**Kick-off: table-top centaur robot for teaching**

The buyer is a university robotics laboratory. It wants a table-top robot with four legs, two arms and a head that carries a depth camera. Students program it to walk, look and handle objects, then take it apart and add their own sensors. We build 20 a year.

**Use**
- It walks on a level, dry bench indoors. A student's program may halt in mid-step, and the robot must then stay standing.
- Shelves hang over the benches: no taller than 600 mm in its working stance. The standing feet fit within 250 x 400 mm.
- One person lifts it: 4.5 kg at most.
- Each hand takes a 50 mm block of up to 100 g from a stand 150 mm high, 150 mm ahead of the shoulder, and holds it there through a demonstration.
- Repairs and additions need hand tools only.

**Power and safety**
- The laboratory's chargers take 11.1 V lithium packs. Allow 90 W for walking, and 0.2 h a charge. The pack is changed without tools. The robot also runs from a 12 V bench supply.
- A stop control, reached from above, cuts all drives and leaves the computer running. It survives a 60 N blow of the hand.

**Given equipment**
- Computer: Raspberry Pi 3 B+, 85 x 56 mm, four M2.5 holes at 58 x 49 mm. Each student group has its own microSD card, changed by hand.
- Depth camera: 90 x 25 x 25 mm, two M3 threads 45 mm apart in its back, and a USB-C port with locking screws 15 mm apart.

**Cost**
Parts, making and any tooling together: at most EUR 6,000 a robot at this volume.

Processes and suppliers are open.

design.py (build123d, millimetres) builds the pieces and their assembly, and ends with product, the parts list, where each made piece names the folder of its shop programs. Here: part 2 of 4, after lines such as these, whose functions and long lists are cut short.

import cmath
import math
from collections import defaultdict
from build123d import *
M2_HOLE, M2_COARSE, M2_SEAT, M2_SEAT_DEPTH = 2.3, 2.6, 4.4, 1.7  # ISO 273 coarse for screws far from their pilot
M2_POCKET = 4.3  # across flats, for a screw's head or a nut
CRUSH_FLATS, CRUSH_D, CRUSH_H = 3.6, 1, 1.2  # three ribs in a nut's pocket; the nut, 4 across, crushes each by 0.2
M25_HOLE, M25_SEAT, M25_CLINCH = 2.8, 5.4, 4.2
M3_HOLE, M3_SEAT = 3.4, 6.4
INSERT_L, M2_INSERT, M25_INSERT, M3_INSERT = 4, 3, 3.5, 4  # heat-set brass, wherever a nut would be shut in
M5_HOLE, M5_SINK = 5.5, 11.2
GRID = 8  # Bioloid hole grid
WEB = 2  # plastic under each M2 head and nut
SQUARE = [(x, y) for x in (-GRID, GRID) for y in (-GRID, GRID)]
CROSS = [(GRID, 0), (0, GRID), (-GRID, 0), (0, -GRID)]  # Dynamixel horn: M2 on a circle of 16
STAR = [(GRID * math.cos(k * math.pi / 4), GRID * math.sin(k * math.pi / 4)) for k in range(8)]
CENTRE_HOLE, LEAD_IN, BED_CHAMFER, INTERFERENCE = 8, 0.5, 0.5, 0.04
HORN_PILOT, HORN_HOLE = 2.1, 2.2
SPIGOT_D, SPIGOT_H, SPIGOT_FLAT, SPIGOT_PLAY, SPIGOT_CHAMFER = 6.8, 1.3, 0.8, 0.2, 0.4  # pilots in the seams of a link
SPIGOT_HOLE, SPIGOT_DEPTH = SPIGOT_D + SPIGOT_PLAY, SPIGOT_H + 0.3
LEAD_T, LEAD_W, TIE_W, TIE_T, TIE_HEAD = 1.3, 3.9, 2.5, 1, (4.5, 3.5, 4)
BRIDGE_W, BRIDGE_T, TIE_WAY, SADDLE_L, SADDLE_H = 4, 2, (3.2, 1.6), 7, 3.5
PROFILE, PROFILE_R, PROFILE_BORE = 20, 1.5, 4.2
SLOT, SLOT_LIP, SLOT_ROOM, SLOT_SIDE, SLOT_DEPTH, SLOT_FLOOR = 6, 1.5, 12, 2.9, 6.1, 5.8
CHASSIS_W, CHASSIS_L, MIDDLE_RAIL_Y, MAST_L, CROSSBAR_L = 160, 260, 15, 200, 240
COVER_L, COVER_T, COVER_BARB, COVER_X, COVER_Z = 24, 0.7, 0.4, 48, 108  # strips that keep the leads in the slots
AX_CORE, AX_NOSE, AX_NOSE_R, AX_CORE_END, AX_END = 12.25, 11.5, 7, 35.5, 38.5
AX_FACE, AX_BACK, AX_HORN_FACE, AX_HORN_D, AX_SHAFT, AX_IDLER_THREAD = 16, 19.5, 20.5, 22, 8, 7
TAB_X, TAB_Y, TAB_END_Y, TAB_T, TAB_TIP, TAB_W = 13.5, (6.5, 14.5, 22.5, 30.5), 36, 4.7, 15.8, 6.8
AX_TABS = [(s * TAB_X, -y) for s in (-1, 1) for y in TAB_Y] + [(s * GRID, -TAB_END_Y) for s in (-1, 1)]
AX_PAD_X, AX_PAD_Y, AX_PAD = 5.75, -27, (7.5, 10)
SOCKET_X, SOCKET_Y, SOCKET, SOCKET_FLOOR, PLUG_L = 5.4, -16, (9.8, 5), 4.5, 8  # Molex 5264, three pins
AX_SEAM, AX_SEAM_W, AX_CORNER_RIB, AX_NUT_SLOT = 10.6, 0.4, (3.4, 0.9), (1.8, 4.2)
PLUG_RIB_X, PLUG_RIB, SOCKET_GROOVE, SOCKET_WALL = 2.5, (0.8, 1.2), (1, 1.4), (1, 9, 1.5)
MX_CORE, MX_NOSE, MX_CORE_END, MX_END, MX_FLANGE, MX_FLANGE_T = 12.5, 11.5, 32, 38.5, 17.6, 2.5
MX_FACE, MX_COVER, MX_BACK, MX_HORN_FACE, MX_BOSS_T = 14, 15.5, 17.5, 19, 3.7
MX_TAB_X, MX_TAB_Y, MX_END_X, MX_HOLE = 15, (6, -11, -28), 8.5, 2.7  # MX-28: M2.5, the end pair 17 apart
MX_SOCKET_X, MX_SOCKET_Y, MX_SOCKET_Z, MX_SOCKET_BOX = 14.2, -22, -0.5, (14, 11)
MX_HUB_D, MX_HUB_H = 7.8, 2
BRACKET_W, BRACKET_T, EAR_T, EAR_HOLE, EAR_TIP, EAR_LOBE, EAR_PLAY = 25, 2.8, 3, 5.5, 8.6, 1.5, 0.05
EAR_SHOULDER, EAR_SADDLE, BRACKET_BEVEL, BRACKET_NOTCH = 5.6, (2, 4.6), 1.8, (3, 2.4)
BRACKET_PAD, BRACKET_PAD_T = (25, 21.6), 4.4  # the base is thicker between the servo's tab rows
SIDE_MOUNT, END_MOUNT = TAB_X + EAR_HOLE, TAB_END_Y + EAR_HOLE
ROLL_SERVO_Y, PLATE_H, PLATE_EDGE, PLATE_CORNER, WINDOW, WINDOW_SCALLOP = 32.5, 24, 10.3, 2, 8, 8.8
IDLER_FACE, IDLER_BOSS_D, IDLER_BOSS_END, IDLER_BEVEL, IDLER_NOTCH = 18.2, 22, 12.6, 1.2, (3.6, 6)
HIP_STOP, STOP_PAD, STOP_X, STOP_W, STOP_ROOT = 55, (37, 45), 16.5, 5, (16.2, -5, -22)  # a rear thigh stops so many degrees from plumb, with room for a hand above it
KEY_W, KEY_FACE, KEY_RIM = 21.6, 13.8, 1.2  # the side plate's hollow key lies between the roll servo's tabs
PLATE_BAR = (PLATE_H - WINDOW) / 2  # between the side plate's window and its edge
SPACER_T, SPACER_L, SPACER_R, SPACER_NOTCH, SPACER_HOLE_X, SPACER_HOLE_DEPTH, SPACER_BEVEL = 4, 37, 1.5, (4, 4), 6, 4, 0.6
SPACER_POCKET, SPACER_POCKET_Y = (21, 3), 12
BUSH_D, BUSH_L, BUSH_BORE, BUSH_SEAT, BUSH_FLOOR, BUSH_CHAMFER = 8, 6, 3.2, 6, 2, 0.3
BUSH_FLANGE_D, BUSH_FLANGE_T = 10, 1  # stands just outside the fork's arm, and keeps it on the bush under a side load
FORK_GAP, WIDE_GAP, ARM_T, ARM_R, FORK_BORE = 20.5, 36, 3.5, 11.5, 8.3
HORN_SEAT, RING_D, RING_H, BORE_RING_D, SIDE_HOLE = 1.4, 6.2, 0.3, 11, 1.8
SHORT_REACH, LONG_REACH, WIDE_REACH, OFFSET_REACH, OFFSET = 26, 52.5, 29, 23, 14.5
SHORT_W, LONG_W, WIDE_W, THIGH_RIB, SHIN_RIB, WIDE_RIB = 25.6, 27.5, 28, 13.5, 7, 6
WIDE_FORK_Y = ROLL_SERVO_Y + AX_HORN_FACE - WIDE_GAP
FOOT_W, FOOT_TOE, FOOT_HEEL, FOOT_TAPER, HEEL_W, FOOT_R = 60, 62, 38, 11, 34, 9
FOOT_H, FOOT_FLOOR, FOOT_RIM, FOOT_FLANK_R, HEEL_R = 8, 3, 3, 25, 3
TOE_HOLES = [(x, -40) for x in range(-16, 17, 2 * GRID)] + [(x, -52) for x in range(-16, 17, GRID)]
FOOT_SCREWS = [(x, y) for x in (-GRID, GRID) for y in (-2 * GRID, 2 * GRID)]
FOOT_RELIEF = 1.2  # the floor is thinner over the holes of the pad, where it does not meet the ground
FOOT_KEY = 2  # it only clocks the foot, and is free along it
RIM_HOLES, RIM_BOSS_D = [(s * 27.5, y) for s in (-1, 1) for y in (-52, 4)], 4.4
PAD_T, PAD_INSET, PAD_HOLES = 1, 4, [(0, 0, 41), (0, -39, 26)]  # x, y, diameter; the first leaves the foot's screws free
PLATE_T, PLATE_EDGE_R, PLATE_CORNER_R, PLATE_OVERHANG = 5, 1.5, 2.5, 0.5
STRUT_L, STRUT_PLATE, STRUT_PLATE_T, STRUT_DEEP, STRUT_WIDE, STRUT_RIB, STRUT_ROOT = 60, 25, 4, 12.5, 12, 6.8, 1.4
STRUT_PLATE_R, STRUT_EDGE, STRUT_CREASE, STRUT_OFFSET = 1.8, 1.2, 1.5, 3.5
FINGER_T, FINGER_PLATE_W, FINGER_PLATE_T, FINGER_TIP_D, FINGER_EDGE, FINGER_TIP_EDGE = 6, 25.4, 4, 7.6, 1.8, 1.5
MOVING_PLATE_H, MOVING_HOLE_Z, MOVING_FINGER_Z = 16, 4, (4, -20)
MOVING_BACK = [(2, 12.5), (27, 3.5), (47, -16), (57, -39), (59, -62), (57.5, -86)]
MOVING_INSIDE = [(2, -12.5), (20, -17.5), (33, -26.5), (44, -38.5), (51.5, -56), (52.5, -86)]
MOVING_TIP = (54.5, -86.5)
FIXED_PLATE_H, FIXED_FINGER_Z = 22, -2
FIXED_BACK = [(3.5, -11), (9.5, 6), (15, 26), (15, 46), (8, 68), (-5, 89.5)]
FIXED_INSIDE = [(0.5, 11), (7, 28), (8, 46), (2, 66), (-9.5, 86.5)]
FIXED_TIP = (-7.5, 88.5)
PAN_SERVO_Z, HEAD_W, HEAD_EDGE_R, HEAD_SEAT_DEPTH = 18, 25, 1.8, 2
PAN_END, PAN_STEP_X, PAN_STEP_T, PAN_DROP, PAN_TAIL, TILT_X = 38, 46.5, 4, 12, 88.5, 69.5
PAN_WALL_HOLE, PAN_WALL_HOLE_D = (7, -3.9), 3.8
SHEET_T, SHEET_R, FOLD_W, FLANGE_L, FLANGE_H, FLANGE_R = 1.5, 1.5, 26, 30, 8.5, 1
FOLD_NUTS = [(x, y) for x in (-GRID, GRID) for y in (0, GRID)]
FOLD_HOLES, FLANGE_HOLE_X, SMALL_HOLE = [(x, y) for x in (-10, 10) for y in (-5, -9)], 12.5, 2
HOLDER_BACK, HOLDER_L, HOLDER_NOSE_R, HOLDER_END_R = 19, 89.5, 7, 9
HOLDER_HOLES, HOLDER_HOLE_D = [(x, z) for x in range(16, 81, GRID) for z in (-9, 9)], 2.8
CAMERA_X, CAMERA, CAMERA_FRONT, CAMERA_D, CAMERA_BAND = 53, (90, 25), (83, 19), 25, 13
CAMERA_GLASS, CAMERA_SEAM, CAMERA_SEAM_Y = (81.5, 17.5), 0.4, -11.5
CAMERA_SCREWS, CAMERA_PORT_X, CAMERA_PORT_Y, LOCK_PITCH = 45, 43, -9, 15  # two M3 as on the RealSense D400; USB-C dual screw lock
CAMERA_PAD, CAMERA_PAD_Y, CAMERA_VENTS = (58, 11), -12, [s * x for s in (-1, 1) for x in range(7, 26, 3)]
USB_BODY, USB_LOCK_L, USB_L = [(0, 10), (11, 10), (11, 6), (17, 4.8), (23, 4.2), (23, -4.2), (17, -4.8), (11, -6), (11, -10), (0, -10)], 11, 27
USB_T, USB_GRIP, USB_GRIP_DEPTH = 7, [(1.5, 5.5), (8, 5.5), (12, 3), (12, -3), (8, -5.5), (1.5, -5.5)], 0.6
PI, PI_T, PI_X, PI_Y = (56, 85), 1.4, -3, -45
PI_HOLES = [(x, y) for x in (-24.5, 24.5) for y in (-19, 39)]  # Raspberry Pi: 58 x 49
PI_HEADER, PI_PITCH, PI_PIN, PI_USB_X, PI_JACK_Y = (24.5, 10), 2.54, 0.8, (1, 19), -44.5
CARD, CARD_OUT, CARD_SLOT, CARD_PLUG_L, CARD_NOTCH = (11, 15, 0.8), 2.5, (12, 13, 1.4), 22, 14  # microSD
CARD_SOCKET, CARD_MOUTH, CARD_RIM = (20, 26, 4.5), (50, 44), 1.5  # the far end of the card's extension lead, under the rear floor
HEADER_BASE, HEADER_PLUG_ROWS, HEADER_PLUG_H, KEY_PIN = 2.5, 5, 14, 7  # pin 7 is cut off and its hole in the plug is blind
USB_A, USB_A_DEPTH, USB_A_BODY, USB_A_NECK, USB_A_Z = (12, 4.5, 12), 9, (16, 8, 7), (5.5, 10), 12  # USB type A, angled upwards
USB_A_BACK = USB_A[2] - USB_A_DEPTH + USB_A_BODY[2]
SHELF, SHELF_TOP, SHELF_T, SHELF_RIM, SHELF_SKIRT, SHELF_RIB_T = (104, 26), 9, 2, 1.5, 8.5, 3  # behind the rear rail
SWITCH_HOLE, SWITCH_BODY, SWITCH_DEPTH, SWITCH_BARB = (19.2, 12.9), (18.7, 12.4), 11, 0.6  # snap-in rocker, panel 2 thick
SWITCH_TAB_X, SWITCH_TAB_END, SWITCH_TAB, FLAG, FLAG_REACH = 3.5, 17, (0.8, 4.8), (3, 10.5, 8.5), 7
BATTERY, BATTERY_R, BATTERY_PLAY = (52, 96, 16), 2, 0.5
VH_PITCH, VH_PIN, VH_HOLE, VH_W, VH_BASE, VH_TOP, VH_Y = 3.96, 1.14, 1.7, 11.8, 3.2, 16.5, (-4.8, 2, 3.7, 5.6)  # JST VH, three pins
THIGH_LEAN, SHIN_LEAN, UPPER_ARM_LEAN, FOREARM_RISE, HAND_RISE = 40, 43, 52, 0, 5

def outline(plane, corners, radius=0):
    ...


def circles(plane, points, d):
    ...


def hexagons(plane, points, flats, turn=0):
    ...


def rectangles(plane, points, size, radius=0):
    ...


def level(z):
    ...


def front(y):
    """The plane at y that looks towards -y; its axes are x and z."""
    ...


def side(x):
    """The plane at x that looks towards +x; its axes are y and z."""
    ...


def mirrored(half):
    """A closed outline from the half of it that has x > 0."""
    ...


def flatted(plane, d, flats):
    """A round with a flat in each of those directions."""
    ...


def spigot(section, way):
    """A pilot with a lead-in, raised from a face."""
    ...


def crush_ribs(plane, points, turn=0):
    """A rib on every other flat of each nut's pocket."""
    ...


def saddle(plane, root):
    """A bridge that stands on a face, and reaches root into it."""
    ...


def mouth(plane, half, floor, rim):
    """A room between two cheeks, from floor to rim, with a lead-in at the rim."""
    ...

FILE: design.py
def make_servo_bracket():
    """A base on z = 0, and four ears that take a servo between them. The spigot's second flat serves in the hand, where it lies crosswise."""
    half, outside = BRACKET_W / 2, AX_FACE + EAR_T
    ear = mirrored([(half, 0), (half, EAR_SHOULDER), (GRID + EAR_LOBE, EAR_TIP), (GRID - EAR_LOBE, EAR_TIP), (2 * GRID - half, EAR_SHOULDER), EAR_SADDLE])
    holes = [(s * GRID, EAR_HOLE) for s in (-1, 1)]
    with BuildPart() as part:
        extrude(outline(front(0), ear), outside, both=True)
        chamfer(part.edges().filter_by(Axis.X).group_by(Axis.Z)[0], BRACKET_BEVEL)
        extrude(mouth(side(0), AX_FACE + EAR_PLAY, BRACKET_T, EAR_TIP), half, both=True, mode=Mode.SUBTRACT)
        extrude(rectangles(Plane.XY, [(0, 0)], BRACKET_PAD), BRACKET_PAD_T)
        extrude(rectangles(Plane.XY, [(0, s * outside) for s in (-1, 1)], BRACKET_NOTCH), EAR_TIP, mode=Mode.SUBTRACT)
        extrude(circles(front(0), holes, M2_HOLE), outside, both=True, mode=Mode.SUBTRACT)
        for way in (-1, 1):
            extrude(circles(front(way * outside), holes, M2_SEAT), way * M2_SEAT_DEPTH, mode=Mode.SUBTRACT)
        extrude(circles(Plane.XY, SQUARE + CROSS, M2_HOLE), BRACKET_T, mode=Mode.SUBTRACT)
        extrude(hexagons(level(WEB), SQUARE + CROSS, M2_POCKET), BRACKET_PAD_T - WEB, mode=Mode.SUBTRACT)
        extrude(circles(level(1), [(0, 0)], CENTRE_HOLE), BRACKET_PAD_T, mode=Mode.SUBTRACT)
        add(spigot(flatted(Plane.XY, SPIGOT_D, [0, 90]), (0, 0, -1)))
    return part.part


def flange_outline():
    """Half of the head bracket, seen along the servo's axis: the fold, then a flange that widens."""
    root, flare = SHEET_T + SHEET_R, (FLANGE_L - FOLD_W) / 2
    return [(FOLD_W / 2, 0), (FOLD_W / 2, root), (FLANGE_L / 2, root + flare), (FLANGE_L / 2, FLANGE_H - FLANGE_R), (FLANGE_L / 2 - FLANGE_R, FLANGE_H)]


def make_head_bracket():
    """Folded sheet: a base on z = 0, and a flange on each face of an MX-28T."""
    inside = MX_FACE + EAR_PLAY
    with BuildSketch(side(0)) as fold:
        for half, floor, radius, mode in ((inside + SHEET_T, 0, SHEET_R + SHEET_T, Mode.ADD), (inside, SHEET_T, SHEET_R, Mode.SUBTRACT)):
            with Locations((0, floor)):
                RectangleRounded(2 * half, 2 * FLANGE_H, radius, align=(Align.CENTER, Align.MIN), mode=mode)
    with BuildPart() as part:
        extrude(fold.sketch, FLANGE_L / 2, both=True)
        extrude(outline(front(0), mirrored(flange_outline())), MX_HORN_FACE, both=True, mode=Mode.INTERSECT)
        for x, d in ((MX_END_X, M25_HOLE), (FLANGE_HOLE_X, SMALL_HOLE)):
            extrude(circles(front(0), [(s * x, EAR_HOLE) for s in (-1, 1)], d), MX_HORN_FACE, both=True, mode=Mode.SUBTRACT)
        for points, d in ((FOLD_NUTS, M25_CLINCH), (FOLD_HOLES, SMALL_HOLE), ([(0, 0)], CENTRE_HOLE)):
            extrude(circles(Plane.XY, points, d), SHEET_T, mode=Mode.SUBTRACT)
    return part.part


def make_shin_spacer():
    with BuildPart() as spacer:
        extrude(rectangles(Plane.XY, [(0, 0)], (BRACKET_W, SPACER_L), SPACER_R), SPACER_T)
        chamfer(spacer.faces().sort_by(Axis.Z)[0].edges(), SPACER_BEVEL)
        extrude(circles(Plane.XY, SQUARE + CROSS, M2_HOLE), SPACER_T, mode=Mode.SUBTRACT)
        extrude(rectangles(Plane.XY, [(0, s * SPACER_POCKET_Y) for s in (-1, 1)], SPACER_POCKET, 1), SPACER_T, mode=Mode.SUBTRACT)
        extrude(flatted(level(SPACER_T), SPIGOT_HOLE, [0]), -SPIGOT_DEPTH, mode=Mode.SUBTRACT)
        add(spigot(flatted(Plane.XY, SPIGOT_D, [0]), (0, 0, -1)))
        extrude(rectangles(Plane.XY, [(0, s * SPACER_L / 2) for s in (-1, 1)], SPACER_NOTCH), SPACER_T, mode=Mode.SUBTRACT)
        for way in (-1, 1):
            extrude(circles(front(way * SPACER_L / 2), [(s * SPACER_HOLE_X, SPACER_T / 2) for s in (-1, 1)], SIDE_HOLE), way * SPACER_HOLE_DEPTH, mode=Mode.SUBTRACT)
    return spacer.part


def tab_strap(way, far):
    """The outline of a strap over three tabs of a servo: from its free edge, which clears the horn, out to far."""
    top, bottom = PLATE_H / 2 - TAB_Y[1], -PLATE_H / 2 - TAB_Y[1]
    corners = [(PLATE_EDGE, top - PLATE_CORNER), (PLATE_EDGE + PLATE_CORNER, top), (far, top), (far, bottom), (PLATE_EDGE + PLATE_CORNER, bottom), (PLATE_EDGE, bottom + PLATE_CORNER)]
    return [(way * u, z) for u, z in corners]


def make_side_plate():
    """Joins the pitch servo's rear tabs to the roll servo's horn-side tabs; the origin is where the two axes cross."""
    inside, outside = AX_FACE + EAR_PLAY, AX_FACE + EAR_T
    flange, end = ROLL_SERVO_Y + AX_FACE, ROLL_SERVO_Y + AX_FACE + EAR_T
    tabs, middle = [(TAB_X, -y) for y in TAB_Y[:3]], (ROLL_SERVO_Y, -TAB_Y[1])
    with BuildPart() as plate:
        extrude(outline(side(inside), tab_strap(1, end)), outside - inside)
        extrude(outline(front(end), tab_strap(1, outside)), end - flange)
        extrude(rectangles(side(inside), [middle], (KEY_W, PLATE_H)), KEY_FACE - inside)
        extrude(rectangles(side(inside), [middle], (KEY_W - 2 * KEY_RIM, PLATE_H - 2 * KEY_RIM)), KEY_FACE - inside, mode=Mode.SUBTRACT)
        extrude(rectangles(side(inside), [middle], (WINDOW + 1 + 2 * KEY_RIM, WINDOW_SCALLOP + 2 * KEY_RIM)), KEY_FACE - inside)
        extrude(circles(side(outside), tabs, M2_HOLE), -EAR_T, mode=Mode.SUBTRACT)
        extrude(circles(side(outside), tabs, M2_SEAT), -M2_SEAT_DEPTH, mode=Mode.SUBTRACT)
        extrude(circles(front(end), tabs, M2_HOLE), EAR_T, mode=Mode.SUBTRACT)
        extrude(circles(front(end), tabs, M2_SEAT), M2_SEAT_DEPTH, mode=Mode.SUBTRACT)
        extrude(rectangles(side(outside), [middle], (WINDOW + 1, WINDOW)), -2 * EAR_T, mode=Mode.SUBTRACT)
        extrude(circles(side(outside), [middle], WINDOW_SCALLOP), -2 * EAR_T, mode=Mode.SUBTRACT)
        extrude(circles(side(outside), [(middle[0] + y, middle[1] + z) for y, z in SQUARE + CROSS], M2_HOLE), -2 * EAR_T, mode=Mode.SUBTRACT)
    return plate.part


def make_idler_plate():
    """Clasps the pitch servo's front tabs and carries the roll axis's idler; the origin is where the two axes cross."""
    inside, outside = AX_FACE + EAR_PLAY, AX_FACE + EAR_T
    tabs = [(-TAB_X, -y) for y in TAB_Y[:3]]
    with BuildPart() as plate:
        extrude(outline(side(0), tab_strap(-1, IDLER_FACE)), outside, both=True)
        chamfer(plate.edges().filter_by(Axis.Z).group_by(Axis.Y)[0], IDLER_BEVEL)
        extrude(mouth(level(-TAB_Y[1]), inside, -AX_FACE, -PLATE_EDGE), PLATE_H / 2, both=True, mode=Mode.SUBTRACT)
        extrude(circles(front(-IDLER_FACE), [(0, 0)], IDLER_BOSS_D), IDLER_BOSS_END - IDLER_FACE)
        extrude(circles(front(-IDLER_FACE), [(0, 0)], M3_INSERT), IDLER_BOSS_END - IDLER_FACE, mode=Mode.SUBTRACT)
        extrude(rectangles(front(-IDLER_FACE), [(s * outside, -TAB_Y[1]) for s in (-1, 1)], IDLER_NOTCH), -IDLER_NOTCH[0] / 2, mode=Mode.SUBTRACT)
        extrude(circles(side(0), tabs, M2_HOLE), outside, both=True, mode=Mode.SUBTRACT)
        for way in (-1, 1):
            extrude(circles(side(way * outside), tabs, M2_SEAT), -way * M2_SEAT_DEPTH, mode=Mode.SUBTRACT)
    return plate.part


def make_thigh_stop():
    """A rear hip's idler plate, with two prongs between the arms of the thigh's fork, whose front rib meets them."""
    lean, (root, top, bottom) = math.radians(HIP_STOP), STOP_ROOT
    heel, tip = [(-along * math.sin(lean) - LONG_W / 2 * math.cos(lean), LONG_W / 2 * math.sin(lean) - along * math.cos(lean)) for along in STOP_PAD]
    with BuildPart() as plate:
        add(make_idler_plate())
        for s in (-1, 1):
            extrude(outline(side(s * STOP_X), [(-root, top), (-root, bottom), heel, tip, (tip[0], top)]), STOP_W / 2, both=True)
    return plate.part


def make_idler_bush():
    with BuildPart() as bush:
        Cylinder(BUSH_D / 2, BUSH_L, align=(Align.CENTER, Align.CENTER, Align.MIN))
        extrude(circles(level(BUSH_L), [(0, 0)], BUSH_FLANGE_D), -BUSH_FLANGE_T)
        chamfer(bush.edges().group_by(Axis.Z)[0] + bush.edges().group_by(Axis.Z)[-1], BUSH_CHAMFER)
        with Locations((0, 0, BUSH_L)):
            CounterBoreHole(BUSH_BORE / 2, BUSH_SEAT / 2, BUSH_L - BUSH_FLOOR)
    return bush.part


def foot_outline(z, inset):
    half = FOOT_W / 2 - inset
    with BuildSketch(level(z)) as sole:
        Polygon(*mirrored([(half, inset - FOOT_TOE), (half, FOOT_TAPER), (HEEL_W / 2 - inset / 2, FOOT_HEEL - inset)]), align=None)
        fillet(sole.vertices().group_by(Axis.Y)[0], FOOT_R - inset / 3)
        fillet(sole.vertices().filter_by_position(Axis.Y, FOOT_TAPER - 1, FOOT_TAPER + 1), FOOT_FLANK_R)
        fillet(sole.vertices().group_by(Axis.Y)[-1], HEEL_R)
    return sole.sketch


def make_foot():
    with BuildPart() as foot:
        extrude(foot_outline(0, 0), FOOT_H)
        chamfer(foot.faces().sort_by(Axis.Z)[0].edges(), BED_CHAMFER)
        extrude(foot_outline(FOOT_FLOOR, FOOT_RIM), FOOT_H, mode=Mode.SUBTRACT)
        extrude(rectangles(level(FOOT_FLOOR), [(0, FOOT_HEEL)], (WIDE_W + 1, 4 * FOOT_RIM)), FOOT_H, mode=Mode.SUBTRACT)
        extrude(circles(level(FOOT_FLOOR), RIM_HOLES, RIM_BOSS_D), FOOT_H - FOOT_FLOOR)
        extrude(circles(level(FOOT_FLOOR), RIM_HOLES, SIDE_HOLE), FOOT_H - FOOT_FLOOR, mode=Mode.SUBTRACT)
        add(spigot(circles(level(FOOT_FLOOR), [(0, 0)], SPIGOT_D), (0, 0, 1)))
        add(spigot(rectangles(level(FOOT_FLOOR), [(0, WIDE_FORK_Y)], (SPIGOT_D, FOOT_KEY), 0.9), (0, 0, 1)))
        extrude(circles(Plane.XY, TOE_HOLES, M2_HOLE), FOOT_FLOOR, mode=Mode.SUBTRACT)
        extrude(circles(Plane.XY, FOOT_SCREWS, M2_COARSE), FOOT_FLOOR, mode=Mode.SUBTRACT)
        extrude(circles(Plane.XY, FOOT_SCREWS, M2_SEAT), M2_SEAT_DEPTH, mode=Mode.SUBTRACT)
        for x, y, d in PAD_HOLES:
            extrude(circles(Plane.XY, [(x, y)], d), FOOT_RELIEF, mode=Mode.SUBTRACT)
    return foot.part


def make_sole_pad():
    with BuildPart() as pad:
        extrude(foot_outline(0, PAD_INSET), PAD_T)
        for x, y, d in PAD_HOLES:
            extrude(circles(Plane.XY, [(x, y)], d), PAD_T, mode=Mode.SUBTRACT)
    return pad.part


# ---------------------------------------------------------------- arms and head


def strut_tie():
    """The face of the saddle, in the middle of the shaft on the horn's side"""
    return Plane((-STRUT_OFFSET, STRUT_WIDE / 2 + SADDLE_H, 0), (0, 0, 1), (0, 1, 0))


def make_strut():
    """The shaft stands off the middle of its plates, towards the outside of the elbow."""
    half, nuts = STRUT_L / 2, SQUARE + CROSS[1::2]
    with BuildPart() as strut:
        with BuildSketch(Pos(-STRUT_OFFSET, 0)) as shaft:
            with GridLocations(STRUT_DEEP - STRUT_RIB, 0, 2, 1):
                Circle(STRUT_RIB / 2)
            with GridLocations(0, STRUT_WIDE - STRUT_RIB, 1, 2):
                Circle(STRUT_RIB / 2)
            fillet([v for v in shaft.vertices() if min(abs(v.X), abs(v.Y)) > 1], STRUT_CREASE)
        extrude(amount=half - STRUT_PLATE_T, both=True)
        for end in (-1, 1):
            extrude(rectangles(level(end * half), [(0, 0)], (STRUT_PLATE, STRUT_PLATE), STRUT_PLATE_R), -end * STRUT_PLATE_T)
        shoulders = [face for face in strut.faces().filter_by(Plane.XY) if abs(face.center().Z) < half - 1]
        fillet([edge for face in shoulders for edge in face.outer_wire().edges()], STRUT_EDGE)
        shoulders = [face for face in strut.faces().filter_by(Plane.XY) if abs(face.center().Z) < half - 1]
        fillet([edge for face in shoulders for edge in face.inner_wires()[0].edges()], STRUT_ROOT)
        for end in (-1, 1):
            extrude(circles(level(end * half), nuts + CROSS[:1], M2_HOLE), -end * (STRUT_PLATE_T + STRUT_ROOT), mode=Mode.SUBTRACT)
            extrude(hexagons(level(end * (half - WEB)), nuts, M2_POCKET), -end * (STRUT_PLATE_T + STRUT_ROOT), mode=Mode.SUBTRACT)
            extrude(crush_ribs(level(end * (half - WEB)), SQUARE), -end * CRUSH_H)
        add(saddle(strut_tie(), STRUT_CREASE))
        add(spigot(flatted(level(-half), SPIGOT_D, [0]), (0, 0, -1)))
        extrude(flatted(level(half), SPIGOT_HOLE, [0]), -SPIGOT_DEPTH, mode=Mode.SUBTRACT)
    return strut.part


def finger_outline(z, back, inside):
    with BuildSketch(level(z)) as blade:
        with BuildLine():
            Spline(*back)
            Line(back[-1], inside[-1])
            Spline(*inside)
            Line(inside[0], back[0])
        make_face()
    return blade.sketch


def finger(back, inside, tip, plate_h, blade_z, hole_z):
    """A curved blade with a round tip, on a plate whose back lies at x = 0."""
    holes = [(s * GRID, hole_z) for s in (-1, 0, 1)]
    with BuildPart() as knob:
        extrude(circles(level(blade_z), [tip], FINGER_TIP_D), FINGER_T)
        fillet(knob.edges().filter_by(GeomType.CIRCLE), FINGER_TIP_EDGE)
    with BuildPart() as part:
        extrude(finger_outline(blade_z, back, inside), FINGER_T)
        fillet(part.edges().filter_by(GeomType.BSPLINE), FINGER_EDGE)
        add(knob.part)
        extrude(rectangles(side(0), [(0, plate_h / 2)], (FINGER_PLATE_W, plate_h)), FINGER_PLATE_T)
        extrude(circles(side(0), holes, M2_HOLE), FINGER_PLATE_T, mode=Mode.SUBTRACT)
        extrude(hexagons(side(WEB), holes, M2_POCKET, 30), FINGER_PLATE_T - WEB, mode=Mode.SUBTRACT)
        extrude(crush_ribs(side(WEB), holes, 30), CRUSH_H)
    return part.part


def make_moving_finger():
    return finger(MOVING_BACK, MOVING_INSIDE, MOVING_TIP, MOVING_PLATE_H, MOVING_PLATE_H - FINGER_T, MOVING_HOLE_Z)


def make_fixed_finger():
    with BuildPart() as fixed:
        add(finger(FIXED_BACK, FIXED_INSIDE, FIXED_TIP, FIXED_PLATE_H, 0, GRID - FIXED_FINGER_Z))
        extrude(flatted(Plane((0, 0, -FIXED_FINGER_Z), (0, 1, 0), (1, 0, 0)), SPIGOT_HOLE, [90]), SPIGOT_DEPTH, mode=Mode.SUBTRACT)
    return fixed.part


def make_pan_bracket():
    """The origin is the middle of the pan horn; the tilt servo stands on the low step."""
    wall, step = -PAN_STEP_X - PAN_STEP_T, PLATE_T - PAN_DROP
    with BuildPart() as part:
        extrude(outline(front(0), [(PAN_END, 0), (PAN_END, PLATE_T), (wall, PLATE_T), (wall, step), (-PAN_TAIL, step), (-PAN_TAIL, -PAN_DROP), (-PAN_STEP_X, -PAN_DROP), (-PAN_STEP_X, 0)]), HEAD_W / 2, both=True)
        fillet(part.edges(), HEAD_EDGE_R)
        with Locations(*[(x, y, PLATE_T) for x, y in STAR]):
            CounterBoreHole(HORN_PILOT / 2, M2_SEAT / 2, HEAD_SEAT_DEPTH, PLATE_T)
        extrude(circles(Plane.XY, [(0, 0)], CENTRE_HOLE), PLATE_T, mode=Mode.SUBTRACT)
        with Locations(*[Plane((-TILT_X - y, x, -PAN_DROP), z_dir=(0, 0, -1)) for x, y in FOLD_NUTS]):
            CounterBoreHole(M25_HOLE / 2, M25_SEAT / 2, HEAD_SEAT_DEPTH, PLATE_T)
        add(spigot(circles(level(step), [(-TILT_X, 0)], CENTRE_HOLE - SPIGOT_PLAY), (0, 0, 1)))
        extrude(circles(side(-PAN_STEP_X), [(s * PAN_WALL_HOLE[0], PAN_WALL_HOLE[1]) for s in (-1, 1)], PAN_WALL_HOLE_D), -PAN_STEP_T, mode=Mode.SUBTRACT)
    return part.part


def make_camera_holder():
    """An L with the middle of the tilt horn as its origin."""
    back = HOLDER_BACK + PLATE_T
    with BuildPart() as holder:
        extrude(outline(Plane.XY, [(0, -HEAD_W / 2), (PLATE_T, -HEAD_W / 2), (PLATE_T, HOLDER_BACK), (HOLDER_L, HOLDER_BACK), (HOLDER_L, back), (0, back)]), HEAD_W / 2, both=True)
        fillet(holder.edges().filter_by(Axis.X).group_by(Axis.Y)[0], HOLDER_NOSE_R)
        fillet(holder.edges().filter_by(Axis.Y).group_by(Axis.X)[-1], HOLDER_END_R)
        with Locations(side(PLATE_T)):
            with Locations(*STAR):
                CounterBoreHole(HORN_PILOT / 2, M2_SEAT / 2, HEAD_SEAT_DEPTH, PLATE_T)
            Hole(CENTRE_HOLE / 2, PLATE_T)
        extrude(circles(front(back), HOLDER_HOLES, HOLDER_HOLE_D), PLATE_T, mode=Mode.SUBTRACT)
        with Locations(*[Plane((CAMERA_X + s * CAMERA_SCREWS / 2, back, 0), z_dir=(0, 1, 0)) for s in (-1, 1)]):
            CounterBoreHole(M3_HOLE / 2, M3_SEAT / 2, WEB, PLATE_T)
    return holder.part


# ---------------------------------------------------------------- bought units


def bus_outline(plane, size, rib):
    """A bus plug or its socket, keyed by two ribs on one face."""
    with BuildSketch(plane) as sketch:
        Rectangle(*size)
        with Locations(*[(s * PLUG_RIB_X, SOCKET[1] / 2) for s in (-1, 1)]):
            Rectangle(*rib)
    return sketch.sketch

def make_servo_case():
    """Dynamixel AX-12A, with its M2 nuts in the tabs."""
    half, root = TAB_W / 2, TAB_X + 0.2
    row = [(AX_CORE - 1.5, -TAB_Y[0] + half + 1), (root - 1, -TAB_Y[0] + half + 1)]
    for y in TAB_Y:
        row += [(root, half - y), (TAB_TIP, half - y - 0.5), (TAB_TIP, 0.5 - half - y), (root, -half - y)]
    row += [(GRID + half, -TAB_END_Y - 0.5), (GRID + half - 1.5, -AX_END), (GRID - half + 1.5, -AX_END), (GRID - half - 0.5, -AX_CORE_END), (GRID - half - 0.5, -AX_CORE_END + 2)]
    with BuildPart() as case:
        with BuildSketch() as core:
            Polygon(*mirrored([(AX_CORE, -AX_CORE_END), (AX_CORE, AX_NOSE)]), align=None)
            fillet(core.vertices().group_by(Axis.Y)[-1], AX_NOSE_R)
            chamfer(core.vertices().group_by(Axis.Y)[0], 2)
        extrude(amount=AX_FACE, both=True)
        chamfer(case.edges().group_by(Axis.Z)[0] + case.edges().group_by(Axis.Z)[-1], 0.8)
        for way in (-1, 1):
            # the covers' seam across the end, the tabs with their slots for the nuts, and the ribs at the corners
            extrude(rectangles(level(way * AX_SEAM), [(0, -AX_CORE_END)], (2 * AX_CORE, 2 * AX_SEAM_W)), -way * AX_SEAM_W, mode=Mode.SUBTRACT)
            for flank in (-1, 1):
                extrude(outline(level(way * AX_FACE), [(flank * x, y) for x, y in row]), -way * TAB_T)
            extrude(rectangles(level(way * (AX_FACE - 2)), [(s * TAB_TIP, -y) for s in (-1, 1) for y in TAB_Y], AX_NUT_SLOT), -way * TAB_T, mode=Mode.SUBTRACT)
            extrude(rectangles(level(way * (AX_FACE - 2)), [(s * GRID, -AX_END) for s in (-1, 1)], (AX_CORNER_RIB[0], AX_NUT_SLOT[0])), -way * TAB_T, mode=Mode.SUBTRACT)
            with BuildSketch(level(way * AX_FACE)):
                for flank in (-1, 1):
                    with Locations((flank * (TAB_X - 0.6), 0.6 - TAB_END_Y)):
                        Rectangle(*AX_CORNER_RIB, rotation=-45 * flank)
            extrude(amount=-way * TAB_T)
        extrude(rectangles(level(-AX_FACE), [(0, -1)], (19, 21), 5.5), AX_FACE - AX_BACK)
        chamfer(case.faces().sort_by(Axis.Z)[0].edges(), 1.2)
        for x in (-AX_PAD_X, AX_PAD_X):
            loft([rectangles(level(-AX_FACE), [(x, AX_PAD_Y)], AX_PAD), rectangles(level(0.5 - AX_BACK), [(x, AX_PAD_Y - 0.7)], (AX_PAD[0] - 1, AX_PAD[1] - 2))])
        extrude(rectangles(level(AX_FACE), [(0, -22.5)], (18, 19), 2), 2)
        extrude(rectangles(level(-AX_FACE), [(0, SOCKET_Y)], SOCKET_WALL[:2]), -SOCKET_WALL[2])
        for s in (-1, 1):
            extrude(bus_outline(Plane((s * SOCKET_X, SOCKET_Y, -SOCKET_FLOOR), (1, 0, 0), (0, 0, -1)), SOCKET, SOCKET_GROOVE), AX_FACE, mode=Mode.SUBTRACT)
        for way in (-1, 1):
            extrude(circles(level(way * AX_FACE), AX_TABS, 2), -way * (TAB_T + 0.8), mode=Mode.SUBTRACT)
        extrude(circles(level(-AX_BACK), [(0, 0)], 3), AX_IDLER_THREAD, mode=Mode.SUBTRACT)
        extrude(circles(level(AX_FACE), [(0, 0)], AX_SHAFT + 0.1), -8, mode=Mode.SUBTRACT)
    return case.part


def horn(face, case, holes, hub=0):
    """The output disc on its shaft, with its centre screw sunk in it."""
    with BuildPart() as part:
        extrude(circles(level(face), [(0, 0)], AX_HORN_D), case + 0.1 - face)
        extrude(circles(level(face), [(0, 0)], AX_SHAFT), case - 7.9 - face)
        if hub:
            extrude(circles(level(face), [(0, 0)], MX_HUB_D), hub)
        extrude(circles(level(face), holes, 2), case - face, mode=Mode.SUBTRACT)
        extrude(circles(level(face + hub), [(0, 0)], 6), -1, mode=Mode.SUBTRACT)
    return part.part


def make_servo_horn():
    return horn(AX_HORN_FACE, AX_FACE, CROSS)


def head_socket(s):
    """The floor of the socket on one flank of an MX-28T; it opens towards the horn."""
    return Plane((s * MX_SOCKET_X, MX_SOCKET_Y, MX_SOCKET_Z - PLUG_L), (0, s, 0), (0, 0, 1))


def make_head_servo_case():
    """Dynamixel MX-28T, with its M2.5 nuts in the flanges."""
    flange = mirrored([(MX_CORE, MX_NOSE - 1), (MX_FLANGE, MX_NOSE - 3.5), (MX_FLANGE, -MX_CORE_END), (MX_END_X + 3, -MX_END)])
    with BuildPart() as case:
        extrude(outline(Plane.XY, mirrored([(MX_CORE, -MX_CORE_END), (MX_CORE, MX_NOSE)]), 1.5), MX_FACE, both=True)
        extrude(outline(Plane.XY, mirrored([(MX_CORE - 0.5, 0.5 - MX_CORE_END), (MX_CORE - 0.5, MX_NOSE - 0.3)]), 1.5), MX_COVER, both=True)
        fillet(case.faces().sort_by(Axis.Z)[-1].edges(), 0.6)
        for way in (-1, 1):
            extrude(outline(level(way * MX_FACE), flange), -way * MX_FLANGE_T)
            extrude(rectangles(level(way * MX_FACE), [(s * MX_END_X, (-MX_END - MX_CORE_END + 1) / 2) for s in (-1, 1)], (6, MX_END - MX_CORE_END + 1)), -way * MX_BOSS_T)
            ribs = [y + k * 3.2 for y in MX_TAB_Y for k in (-1, 1)]
            extrude(rectangles(level(way * MX_FACE), [(s * (MX_FLANGE - 2.6), min(y, MX_NOSE - 4.1)) for s in (-1, 1) for y in ribs], (5.2, 1.2)), -way * 4.5)
            extrude(circles(level(way * MX_FACE), [(s * MX_END_X, -TAB_END_Y) for s in (-1, 1)], 2.5), -way * MX_BOSS_T, mode=Mode.SUBTRACT)
        extrude(rectangles(Plane.XY, [(0, -MX_CORE_END)], (2 * MX_CORE - 4, 4)), MX_FACE - MX_BOSS_T, both=True)
        extrude(circles(level(-MX_COVER), [(0, 0)], 18), MX_COVER - MX_BACK)
        extrude(rectangles(side(0), [(MX_SOCKET_Y, MX_SOCKET_Z - MX_SOCKET_BOX[1] / 2)], MX_SOCKET_BOX), MX_FLANGE, both=True)
        for s in (-1, 1):
            extrude(bus_outline(head_socket(s), SOCKET, SOCKET_GROOVE), PLUG_L, mode=Mode.SUBTRACT)
            extrude(rectangles(level(MX_SOCKET_Z), [(s * MX_SOCKET_X, MX_SOCKET_Y)], (SOCKET[1] + SOCKET_GROOVE[1], SOCKET[0] + 1)), PLUG_L + 1, mode=Mode.SUBTRACT)
        for way in (-1, 1):
            extrude(circles(level(way * MX_FACE), [(s * MX_TAB_X, y) for s in (-1, 1) for y in MX_TAB_Y], MX_HOLE), -way * 4.5, mode=Mode.SUBTRACT)
        extrude(circles(level(MX_COVER), [(0, 0)], AX_SHAFT + 0.1), -8, mode=Mode.SUBTRACT)
    return case.part


def make_head_servo_horn():
    return horn(MX_HORN_FACE, MX_COVER, STAR, MX_HUB_H)


def make_bus_plug():
    with BuildPart() as plug:
        extrude(bus_outline(Plane.XY, (SOCKET[0] + INTERFERENCE, SOCKET[1]), PLUG_RIB), PLUG_L)
    return plug.part


def limb_pins(size):
    return rectangles(level(VH_BASE), [(k * VH_PITCH, 0) for k in (-1, 0, 1)], (size, size))


def make_limb_socket():
    """z = 0 is the board's face; the wall on +y keys the plug and takes its latch."""
    with BuildPart() as socket:
        extrude(outline(Plane.XY, mirrored([(VH_W / 2, VH_Y[0]), (VH_W / 2, VH_Y[1])])), VH_BASE)
        extrude(outline(Plane.XY, mirrored([(4.7, VH_Y[1]), (4.7, VH_Y[2])])), 9.4)
        extrude(limb_pins(VH_PIN), 7.7)
    return socket.part


def make_limb_plug():
    back, wall, hook, lever = VH_Y
    with BuildPart() as plug:
        extrude(outline(level(VH_BASE), mirrored([(VH_W / 2, back + 0.3), (VH_W / 2, wall - 0.1)])), VH_TOP - VH_BASE)
        extrude(outline(side(0), [(0, 10), (hook + 0.1, 10), (hook + 0.1, 6), (lever - 0.6, 6), (lever, VH_TOP), (lever - 1.2, VH_TOP), (hook, 12), (0, 12)]), 2.5, both=True)
        extrude(limb_pins(VH_PIN - INTERFERENCE), 8, mode=Mode.SUBTRACT)
    return plug.part


def keyed_mouth(size, more=0):
    """The mouth of a socket that lies on the board, at y = 0; two cut corners key it."""
    half, low, high = (size[0] + more) / 2 - 0.7, 0.7, size[2] - 0.7
    return outline(front(0), [(-half, low), (half - 1, low), (half, low + 1), (half, high - 1), (half - 1, high), (-half, high)])


def lying_socket(size):
    with BuildPart() as socket:
        extrude(rectangles(Plane.XY, [(0, -size[1] / 2)], size[:2]), size[2])
        extrude(keyed_mouth(size), size[1] - 2, mode=Mode.SUBTRACT)
    return socket.part


def lying_plug(size, grip):
    with BuildPart() as plug:
        extrude(rectangles(Plane.XY, [(0, grip / 2)], (size[0], grip)), size[2])
        extrude(keyed_mouth(size, INTERFERENCE), size[1] - 2.5)
    return plug.part


def header_pins(rows):
    """The computer's header from pin 1 on, about the computer's middle."""
    places = [(PI_HEADER[0] + PI_PITCH * (k % 2 - 0.5), PI_HEADER[1] + PI_PITCH * (9.5 - k // 2)) for k in range(2 * rows)]
    return places[:KEY_PIN - 1] + places[KEY_PIN:]


def header_plug_middle():
    return PI_HEADER[0], PI_HEADER[1] + PI_PITCH * (10 - HEADER_PLUG_ROWS / 2)


def make_header_plug():
    """About the computer's middle."""
    base = level(PI_T + HEADER_BASE)
    with BuildPart() as plug:
        extrude(rectangles(base, [header_plug_middle()], (2 * PI_PITCH, HEADER_PLUG_ROWS * PI_PITCH)), HEADER_PLUG_H)
        extrude(rectangles(base, header_pins(HEADER_PLUG_ROWS), (PI_PIN - INTERFERENCE, PI_PIN)), 7, mode=Mode.SUBTRACT)
    return plug.part


def make_flag():
    """An insulated receptacle, pushed on a switch's tab from below; its lead leaves along -y."""
    with BuildPart() as flag:
        extrude(rectangles(Plane.XY, [(0, FLAG[1] / 2 - FLAG_REACH)], FLAG[:2], 0.8), -FLAG[2])
        extrude(rectangles(Plane.XY, [(0, 0)], (SWITCH_TAB[0] - INTERFERENCE, SWITCH_TAB[1])), SWITCH_DEPTH - SWITCH_TAB_END - 0.5, mode=Mode.SUBTRACT)
    return flag.part


def stadium(y, size):
    with BuildSketch(front(y)) as sketch:
        SlotOverall(*size)
    return sketch.sketch


def make_camera():
    """The origin is the middle of its back; it looks towards -y."""
    top = CAMERA[1] / 2
    with BuildPart() as camera:
        extrude(stadium(0, CAMERA), CAMERA_BAND)
        loft([stadium(-CAMERA_BAND, (CAMERA[0] - 1, CAMERA[1] - 1)), stadium(-CAMERA_D, CAMERA_FRONT)])
        # seams round the front glass and between the two shells
        extrude(stadium(-CAMERA_D, CAMERA_GLASS) - stadium(-CAMERA_D, [size - 2 * CAMERA_SEAM for size in CAMERA_GLASS]), -CAMERA_SEAM, mode=Mode.SUBTRACT)
        extrude(stadium(CAMERA_SEAM_Y, [size + 1 for size in CAMERA]) - stadium(CAMERA_SEAM_Y, [size - 2 * CAMERA_SEAM for size in CAMERA]), CAMERA_SEAM, mode=Mode.SUBTRACT)
        extrude(rectangles(level(top + 0.3), [(0, CAMERA_PAD_Y)], CAMERA_PAD, 1), -3)
        extrude(rectangles(level(top + 0.3), [(x, CAMERA_PAD_Y + 1) for x in CAMERA_VENTS], (1.4, 6)), -1, mode=Mode.SUBTRACT)
        extrude(circles(level(top + 0.3), [(0, CAMERA_PAD_Y + 1)], 5), -1.5, mode=Mode.SUBTRACT)
        extrude(rectangles(side(CAMERA_PORT_X), [(CAMERA_PORT_Y, 0)], (8, 20.4)), -8)
        extrude(rectangles(side(CAMERA_PORT_X), [(CAMERA_PORT_Y, 0)], (8, 20.4)), 5, mode=Mode.SUBTRACT)
        extrude(rectangles(side(CAMERA_PORT_X), [(CAMERA_PORT_Y, 0)], (2.6, 8.4), 1.2), -7, mode=Mode.SUBTRACT)
        extrude(circles(side(CAMERA_PORT_X), [(CAMERA_PORT_Y, s * LOCK_PITCH / 2) for s in (-1, 1)], 2), -5, mode=Mode.SUBTRACT)
        extrude(circles(front(0), [(s * CAMERA_SCREWS / 2, 0) for s in (-1, 1)], 3), 4.5, mode=Mode.SUBTRACT)
    return camera.part


def make_camera_plug():
    """USB-C with two locking screws; it leaves the camera along +x."""
    with BuildPart() as plug:
        extrude(outline(front(0), USB_BODY, 0.9), USB_T / 2, both=True)
        # a sunk grip on each face
        for way in (-1, 1):
            extrude(outline(front(way * USB_T / 2), USB_GRIP, 0.9), way * USB_GRIP_DEPTH, dir=(0, -1, 0), mode=Mode.SUBTRACT)
        extrude(rectangles(side(0), [(0, 0)], (2.4, 8.2), 1.1), -6.5)
        extrude(circles(side(USB_BODY[4][0]), [(0, 0)], 6), USB_L - USB_BODY[4][0])
        extrude(circles(side(0), [(0, s * LOCK_PITCH / 2) for s in (-1, 1)], 2.2), USB_LOCK_L + 1, mode=Mode.SUBTRACT)
        extrude(circles(side(USB_LOCK_L), [(0, s * LOCK_PITCH / 2) for s in (-1, 1)], 4), GRID, mode=Mode.SUBTRACT)
    return plug.part


def make_lock_screw():
    with BuildPart() as screw:
        extrude(circles(Plane.XY, [(0, 0)], 3.6), 6)
        extrude(circles(Plane.XY, [(0, 0)], 2), -USB_LOCK_L - 4)
    return screw.part


def make_computer():
    """Raspberry Pi 3 Model B+: the jacks towards -y, the header along +x."""
    top, edge = level(PI_T), -PI[0] / 2
    pins = header_pins(20) + [(18.4 + PI_PITCH * (i - 0.5), -19 + PI_PITCH * (k - 0.5)) for i in range(2) for k in range(2)]
    with BuildPart() as pi:
        extrude(rectangles(Plane.XY, [(0, 0)], PI, 3), PI_T)
        extrude(circles(Plane.XY, PI_HOLES, 2.75), PI_T, mode=Mode.SUBTRACT)
        extrude(rectangles(top, [(x, PI_JACK_Y + 8.7) for x in PI_USB_X], (13.4, 17.4)), 15.6)
        extrude(rectangles(front(PI_JACK_Y), [(x, PI_T + z) for x in PI_USB_X for z in (3.8, USB_A_Z)], USB_A[:2]), -USB_A_DEPTH, mode=Mode.SUBTRACT)
        # the windows of the shells' springs
        extrude(rectangles(level(PI_T + 15.6), [(x + s * 3, PI_JACK_Y + 6) for x in PI_USB_X for s in (-1, 1)], (2, 6)), -0.4, mode=Mode.SUBTRACT)
        extrude(rectangles(side(PI_USB_X[1] + 6.7), [(PI_JACK_Y + 13, PI_T + z) for z in (3.8, USB_A_Z)], (3, 2.4)), -0.4, mode=Mode.SUBTRACT)
        extrude(rectangles(top, [(-17.7, PI_JACK_Y + 10.6)], (16, 21.2)), 13.5)
        extrude(rectangles(front(PI_JACK_Y), [(-17.7, PI_T + 7)], (12, 8)), -14, mode=Mode.SUBTRACT)
        extrude(rectangles(top, [PI_HEADER], (2 * PI_PITCH, 20 * PI_PITCH)), HEADER_BASE)
        extrude(rectangles(top, pins, (PI_PIN, PI_PIN)), 8.5)
        for at, size, height in (((0, 38.5), (22, 3), 5.5), ((-16.5, -2.5), (22, 3), 5.5), ((3, 15), (14, 14), 2.2), ((14, 30), (12, 10), 1.6), ((3, -15), (8, 8), 1),
                                 ((edge + 4.5, 10.5), (12, 15), 6.2), ((edge + 2, 32), (6, 7.5), 2.8), ((edge + 5, -11), (15, 7), 6), ((-14, 31), (5, 5), 1), ((-10, 24.5), (3, 3), 2), ((-18, 24), (3, 3), 2)):
            extrude(rectangles(top, [at], size), height)
        extrude(rectangles(Plane.XY, [(0, (PI[1] - CARD_SLOT[1]) / 2)], CARD_SLOT[:2]), -CARD_SLOT[2])
        extrude(rectangles(front(PI[1] / 2), [(0, -CARD_SLOT[2] / 2)], CARD[::2]), CARD[1] - CARD_OUT, mode=Mode.SUBTRACT)
    return pi.part


def card_blade(length):
    """A microSD card's outline, or a longer one, in its slot; y = 0 is the slot's mouth."""
    with BuildPart() as blade:
        extrude(rectangles(front(CARD_OUT - CARD[1]), [(0, 0)], (CARD[0] + INTERFERENCE, CARD[2])), -length)
    return blade.part


def make_card_socket():
    """y = 0 is its mouth; a push on the card latches it, and the next lets it spring out."""
    with BuildPart() as socket:
        extrude(rectangles(Plane.XY, [(0, -CARD_SOCKET[1] / 2)], CARD_SOCKET[:2], 1), CARD_SOCKET[2] / 2, both=True)
        extrude(rectangles(front(0), [(0, 0)], CARD[::2]), CARD[1] - CARD_OUT, mode=Mode.SUBTRACT)
    return socket.part


def cable_tie(corners, head):
    """Drawn round these corners, which take in the bar and three leads on edge; on fewer leads it closes further"""
    with BuildPart() as tie:
        with BuildSketch(side(0)):
            Polygon(*corners, align=None)
            offset(amount=TIE_T)
            with Locations(head):
                Rectangle(*TIE_HEAD[1:])
            Polygon(*corners, align=None, mode=Mode.SUBTRACT)
        extrude(amount=TIE_W / 2, both=True)
        extrude(rectangles(side(0), [head], TIE_HEAD[1:]), TIE_HEAD[0] / 2, both=True)
    return tie.part


def make_bridge_tie():
    """z = 0 is the bridge's face; the leads run along x."""
    return cable_tie(mirrored([(BRIDGE_W / 2, -BRIDGE_T), (BRIDGE_W / 2, LEAD_W)]), ((BRIDGE_W + TIE_T + TIE_HEAD[1]) / 2, (TIE_HEAD[2] + TIE_T) / 2))


def make_plate_tie():
    """z = 0 is a side plate's face; the tie goes through its window and round its edge."""
    back = KEY_FACE - AX_FACE - EAR_T
    return cable_tie(mirrored([(PLATE_BAR / 2, back), (PLATE_BAR / 2, 0), (BRIDGE_W / 2, LEAD_W)]), ((PLATE_BAR + TIE_T + TIE_HEAD[1]) / 2, back / 2))


def make_battery():
    with BuildPart() as pack:
        Box(*BATTERY, align=(Align.CENTER, Align.CENTER, Align.MIN))
        fillet(pack.edges(), BATTERY_R)
    return pack.part


def make_switch():
    """z = 0 is the panel's face; a sprung wing at each end catches behind the panel."""
    end, tip, panel = SWITCH_BODY[0] / 2, SWITCH_HOLE[0] / 2 + SWITCH_BARB, SHELF_T
    with BuildPart() as switch:
        extrude(rectangles(Plane.XY, [(0, 0)], (21, 15)), 2)
        extrude(rectangles(Plane.XY, [(0, 0)], SWITCH_BODY), -SWITCH_DEPTH)
        extrude(rectangles(level(-1), [(s * end, 0) for s in (-1, 1)], (3, 7)), 2.5 - SWITCH_DEPTH, mode=Mode.SUBTRACT)
        for s in (-1, 1):
            extrude(outline(front(0), [(s * end, -SWITCH_DEPTH), (s * tip, -panel), (s * (tip - 0.7), -panel), (s * (end - 0.7), -SWITCH_DEPTH)]), 3, both=True)
        extrude(outline(front(0), [(-8.3, 2), (8.3, 2), (8.3, 5), (-8.3, 3)]), 5, both=True)
        extrude(rectangles(level(-SWITCH_DEPTH), [(s * SWITCH_TAB_X, 0) for s in (-1, 1)], SWITCH_TAB), SWITCH_DEPTH - SWITCH_TAB_END)
    return switch.part


def make_computer_plug():
    """The camera lead's other end; y = 0 is the jack's mouth."""
    with BuildPart() as plug:
        extrude(rectangles(front(USB_A_DEPTH), [(0, 0)], (USB_A[0] + INTERFERENCE, USB_A[1])), USB_A[2])
        extrude(rectangles(front(USB_A_DEPTH - USB_A[2]), [(0, 0)], USB_A_BODY[:2], 1), USB_A_BODY[2])
        extrude(circles(Plane.XY, [(0, USB_A_BODY[2] / 2 - USB_A_BACK)], USB_A_NECK[0]), USB_A_NECK[1])
    return plug.part


def make_slot_cover():
    """z = 0 is the profile's face; the slot runs along x. Its barbs catch behind the lips."""
    edge, leg = (SLOT + INTERFERENCE) / 2, SLOT / 2 - COVER_T
    with BuildPart() as cover:
        extrude(outline(side(0), mirrored([(edge + 2 * COVER_BARB, COVER_T), (edge + 2 * COVER_BARB, 0), (edge, 0), (edge, -SLOT_LIP), (edge + COVER_BARB, -SLOT_LIP),
                                           (leg + COVER_BARB, -SLOT_LIP - 2 * COVER_BARB), (leg, -SLOT_LIP - 2 * COVER_BARB), (leg, 0)])), COVER_L / 2, both=True)
    return cover.part


def make_slot_nut():
    """z = 0 is the profile's face; the slot runs along x. A sprung ball bears on the slot's floor and keeps the nut where it is put."""
    with BuildPart() as nut:
        extrude(outline(side(0), mirrored([(SLOT / 2 - 0.1, -0.8), (SLOT / 2 - 0.1, -SLOT_LIP), (5, -SLOT_LIP), (5, -SLOT_SIDE - 0.5), (3.2, -5.3)])), 6, both=True)
        with Locations((4.3, 0, 1.25 - SLOT_DEPTH)):
            Sphere(1.25, rotation=(90, 0, 0))
        Hole(2.5)
    return nut.part


def pan_screw(d, length, head_d, head_h):
    """The origin is the middle of the face that bears; the shank points to -z."""
    with BuildPart() as screw:
        with BuildSketch(Plane.XZ):
            Polygon((0, -length), (d / 2, -length), (d / 2, 0), (head_d / 2, 0), (head_d / 2, 0.4 * head_h), (0.3 * head_d, head_h), (0, head_h), align=None)
        revolve(axis=Axis.Z)
    return screw.part


def button_screw(d, length, head_d, head_h, key):
    with BuildPart() as screw:
        with BuildSketch(Plane.XZ):
            Polygon((0, -length), (d / 2, -length), (d / 2, 0), (head_d / 2, 0), (head_d / 2, 0.2 * head_h), (0.25 * head_d, head_h), (0, head_h), align=None)
        revolve(axis=Axis.Z)
        extrude(hexagons(level(head_h), [(0, 0)], key), -0.6 * head_h, mode=Mode.SUBTRACT)
    return screw.part


def make_cap_screw():
    with BuildPart() as screw:
        extrude(circles(Plane.XY, [(0, 0)], 8.5), 5)
        chamfer(screw.faces().sort_by(Axis.Z)[-1].edges(), 0.4)
        extrude(circles(Plane.XY, [(0, 0)], 5), -10)
        extrude(hexagons(level(5), [(0, 0)], 4), -2.7, mode=Mode.SUBTRACT)
    return screw.part


def make_sunk_screw():
    with BuildPart() as screw:
        with BuildSketch(Plane.XZ):
            Polygon((0, -10), (2.5, -10), (2.5, 2.5 - M5_SINK / 2), (M5_SINK / 2, 0), (0, 0), align=None)
        revolve(axis=Axis.Z)
        extrude(hexagons(Plane.XY, [(0, 0)], 3), -2.2, mode=Mode.SUBTRACT)
    return screw.part


def hex_nut(d, flats, height):
    with BuildPart() as nut:
        extrude(hexagons(Plane.XY, [(0, 0)], flats), height)
        Hole(d / 2)
    return nut.part


def heat_set_insert(d, outside):
    with BuildPart() as insert:
        extrude(circles(Plane.XY, [(0, 0)], outside), -INSERT_L)
        Hole(d / 2)
    return insert.part


def make_clinch_nut():
    with BuildPart() as nut:
        extrude(circles(Plane.XY, [(0, 0)], 6.3), 1.5)
        extrude(circles(Plane.XY, [(0, 0)], M25_CLINCH), -0.9)
        Hole(1.25)
    return nut.part


# ---------------------------------------------------------------- where everything stands

X, Y, Z = Vector(1, 0, 0), Vector(0, 1, 0), Vector(0, 0, 1)
THIGH_L, SHIN_L = LONG_REACH + OFFSET_REACH, SIDE_MOUNT + SPACER_T + LONG_REACH
UPPER_ARM_L, FOREARM_L, HAND_L = SHORT_REACH + STRUT_L + SIDE_MOUNT, SHORT_REACH + STRUT_L + END_MOUNT, SHORT_REACH + SIDE_MOUNT


def leaning(degrees):
    """Downwards, and by so many degrees to the rear."""
    return Vector(0, math.sin(math.radians(degrees)), -math.cos(math.radians(degrees)))


HIP_TO_KNEE = leaning(-THIGH_LEAN) * THIGH_L + leaning(90 - THIGH_LEAN) * OFFSET
KNEE_TO_ANKLE = leaning(SHIN_LEAN) * SHIN_L + leaning(SHIN_LEAN - 90) * TAB_Y[1]
HIP_Z = PAD_T + FOOT_FLOOR + WIDE_REACH - HIP_TO_KNEE.Z - KNEE_TO_ANKLE.Z
UNDERSIDE = HIP_Z + WIDE_REACH + PLATE_T
CHASSIS_Z = UNDERSIDE + PROFILE / 2
CROSSBAR_Z = CHASSIS_Z + PROFILE + MAST_L

# The screws of the limbs and head, and the countersunk ones, are bought with a nylon patch on the thread
M2_SCREW, LONG_M2_SCREW, M25_SCREW, M3_SCREW, IDLER_SCREW, SUNK_SCREW = (f"{name} screw, thread lock" for name in ("M2", "Long M2", "Short M2.5", "M3", "Idler", "Sunk"))

places, bodies, slot_nuts = defaultdict(list), {"chassis": []}, defaultdict(list)
joins, joints, drives, tools, cables, order, limbs = [], [], [], [], [], [], []


def frame(origin, z=Z, x=None):
    return Plane(Vector(origin), x_dir=x, z_dir=z).location


def spot(place, *point):
    return (place * Pos(*point)).position


def way(place, *direction):
    return spot(place, *direction) - place.position


def numbers(vector):
    return [round(v, 4) for v in Vector(vector)]


def put(piece, place, body="chassis"):
    places[piece].append(place)
    name = f"{piece}-{len(places[piece])}"
    bodies.setdefault(body, []).append(name)
    return name


def step(names, source=None, travel=0):
    """Copies or a group that go in together, from that side."""
    names = [names] if isinstance(names, str) else names
    return {"put": names} if source is None else {"put": names, "from": numbers(source), "travel": travel}


def group(name, steps):
    order.append({"group": name, "steps": steps})
    return "@" + name


def fasteners(piece, place, points, z, body="chassis", travel=14):
    """Screws or nuts that bear at height z of the place, and come from its +z."""
    return step([put(piece, place * Pos(x, y, z), body) for x, y in points], way(place, 0, 0, 1), travel)


def pressed(piece, place, points, host, body="chassis", travel=6, turn=0):
    """Nuts, inserts or plugs that are pressed into a piece from the place's +z."""
    names = [put(piece, place * Pos(x, y) * Rot(0, 0, turn), body) for x, y in points]
    joins.extend([name, host, "press"] for name in names)
    return step(names, way(place, 0, 0, 1), travel)


def plug_in(piece, place, socket, source, travel, body="chassis"):
    plug = put(piece, place, body)
    joins.append([plug, socket, "press"])
    return step(plug, way(place, *source), travel)


def flipped(place):
    return place * Rot(180, 0, 0)


def to_rail(piece, rail, head, along, grip=PLATE_T):
    """An M5 screw whose head lies at that place, and its nut in the rail's slot."""
    face = frame(spot(head, 0, 0, -grip), way(head, 0, 0, 1), along)
    slot_nuts[rail].append(put("Slot nut", face))
    return step(put(piece, head), way(head, 0, 0, 1), 14)


def servo(place, link, case_body, horn_body, sockets):
    """An AX-12A whose horn is turned to suit the link on it: its two copies, and the steps that plug its leads in."""
    unit = [put("Servo case", place, case_body), put("Servo horn", frame(place.position, way(place, 0, 0, 1), way(link, 1, 0, 0)), horn_body)]
    return unit, [plug_in("Bus plug", flipped(place * Pos(s * SOCKET_X, SOCKET_Y, -SOCKET_FLOOR)), unit[0], (0, 0, 1), 14, case_body) for s in sockets]


def axis(name, parent, child, at, direction, span, unit, rating=(0.5, 1.5, 354)):
    """A hinge and its servo. Its own two links clear each other over the range; the controller keeps it off the other links."""
    # the figures hold at 12 V and are 7% lower at 11.1; the lasting torque is taken as a third of the stall torque
    joints.append({"name": name, "type": "hinge", "on": parent, "moves": child, "at": numbers(at), "axis": numbers(direction), "range": list(span)})
    drives.append({"joint": name, "by": unit, "rated": rating[0], "peak": rating[1], "speed": rating[2], "brake": False})


def pivot(fork_place, fork_body, case_body, gap=FORK_GAP, face=AX_BACK, bush="Idler bush", screw=IDLER_SCREW):
    """The idler in one arm of a fork, standing on that face; then the horn's screws in the other."""
    seat = flipped(fork_place * Pos(0, 0, -face))
    return [fasteners(bush, seat, [(0, 0)], 0, case_body, 8), fasteners(screw, seat, [(0, 0)], BUSH_FLOOR, case_body, 14),
            fasteners(M2_SCREW, fork_place, CROSS, gap + ARM_T - HORN_SEAT, fork_body, 10)]


def roll_pivot(fork_place, fork_body, case_body):
    return pivot(fork_place, fork_body, case_body, WIDE_GAP, WIDE_FORK_Y + IDLER_FACE, "Roll bush", M3_SCREW)


def base_of(fork_place, reach, middle=0):
    """The outer face of a fork's base: z points away from the joint, y along its axis."""
    return fork_place * frame((reach, middle, 0), X, Y)


def nuts(face, body, host, points=SQUARE, turn=0):
    """M2 nuts in the pockets on the +z side of a face where two pieces meet."""
    return pressed("M2 nut", face * Pos(0, 0, WEB), points, host, body, turn=turn)


def screws(face, body, points=SQUARE, piece=M2_SCREW, depth=WEB):
    """M2 screws from the +z side of a face where two pieces meet."""
    return fasteners(piece, face, points, depth, body, 12)


def ear_screws(place, body, piece=M2_SCREW, x=GRID, seat=AX_FACE + EAR_T - M2_SEAT_DEPTH):
    """Four screws through a bracket's ears into the servo's tabs."""
    return [fasteners(piece, place * frame((0, 0, EAR_HOLE), Y * s, X), [(-x, 0), (x, 0)], seat, body, 9) for s in (-1, 1)]


def on_side(servo_place, flank, y):
    return servo_place * frame((flank * SIDE_MOUNT, -y, 0), X * -flank, Y)


def on_end(servo_place):
    return servo_place * frame((0, -END_MOUNT, 0), Y, X)


def run(place, body, *points):
    """Points of a cable in a piece's own coordinates: (x, y, z), or a pair of that and the direction there."""
    pairs = [point if len(point) == 2 else (point, None) for point in points]
    return [(body, spot(place, *point), way(place, *direction) if direction else None) for point, direction in pairs]


def backwards(points):
    return [(body, point, None if direction is None else -direction) for body, point, direction in reversed(points)]


def headed(parts):
    """Where no direction is given, a cable bends evenly between the neighbouring points."""
    points = [point for part in parts for point in part]
    for k, (body, point, direction) in enumerate(points):
        if direction is None:
            before, after = point - points[k - 1][1], points[k + 1][1] - point
            direction = before / before.length**2 + after / after.length**2
        yield body, point, direction.normalized()


def cable(*parts, d=LEAD_T, finish="black rubber"):
    """d is the thickness of a flat lead."""
    cables.append({"d": d, "finish": finish, "through": [[body, numbers(point), numbers(direction)] for body, point, direction in headed(parts)]})


def abreast(count, across, *stretches):
    """Leads that lie face to face, without a twist: for each of them, its points in every stretch. At the far end they are spread in the direction across."""
    points, leads = list(headed(stretches)), [[[] for _ in stretches] for _ in range(count)]
    last = points[-1][2]
    for k in reversed(range(len(stretches))):
        for _ in stretches[k]:
            body, point, direction = points.pop()
            across, last = across - (last + direction) * across.dot(direction) / (1 + last.dot(direction)), direction
            for lane, lead in enumerate(leads):
                lead[k].insert(0, (body, point + across * LEAD_T * (lane - (count - 1) / 2), direction))
    return leads
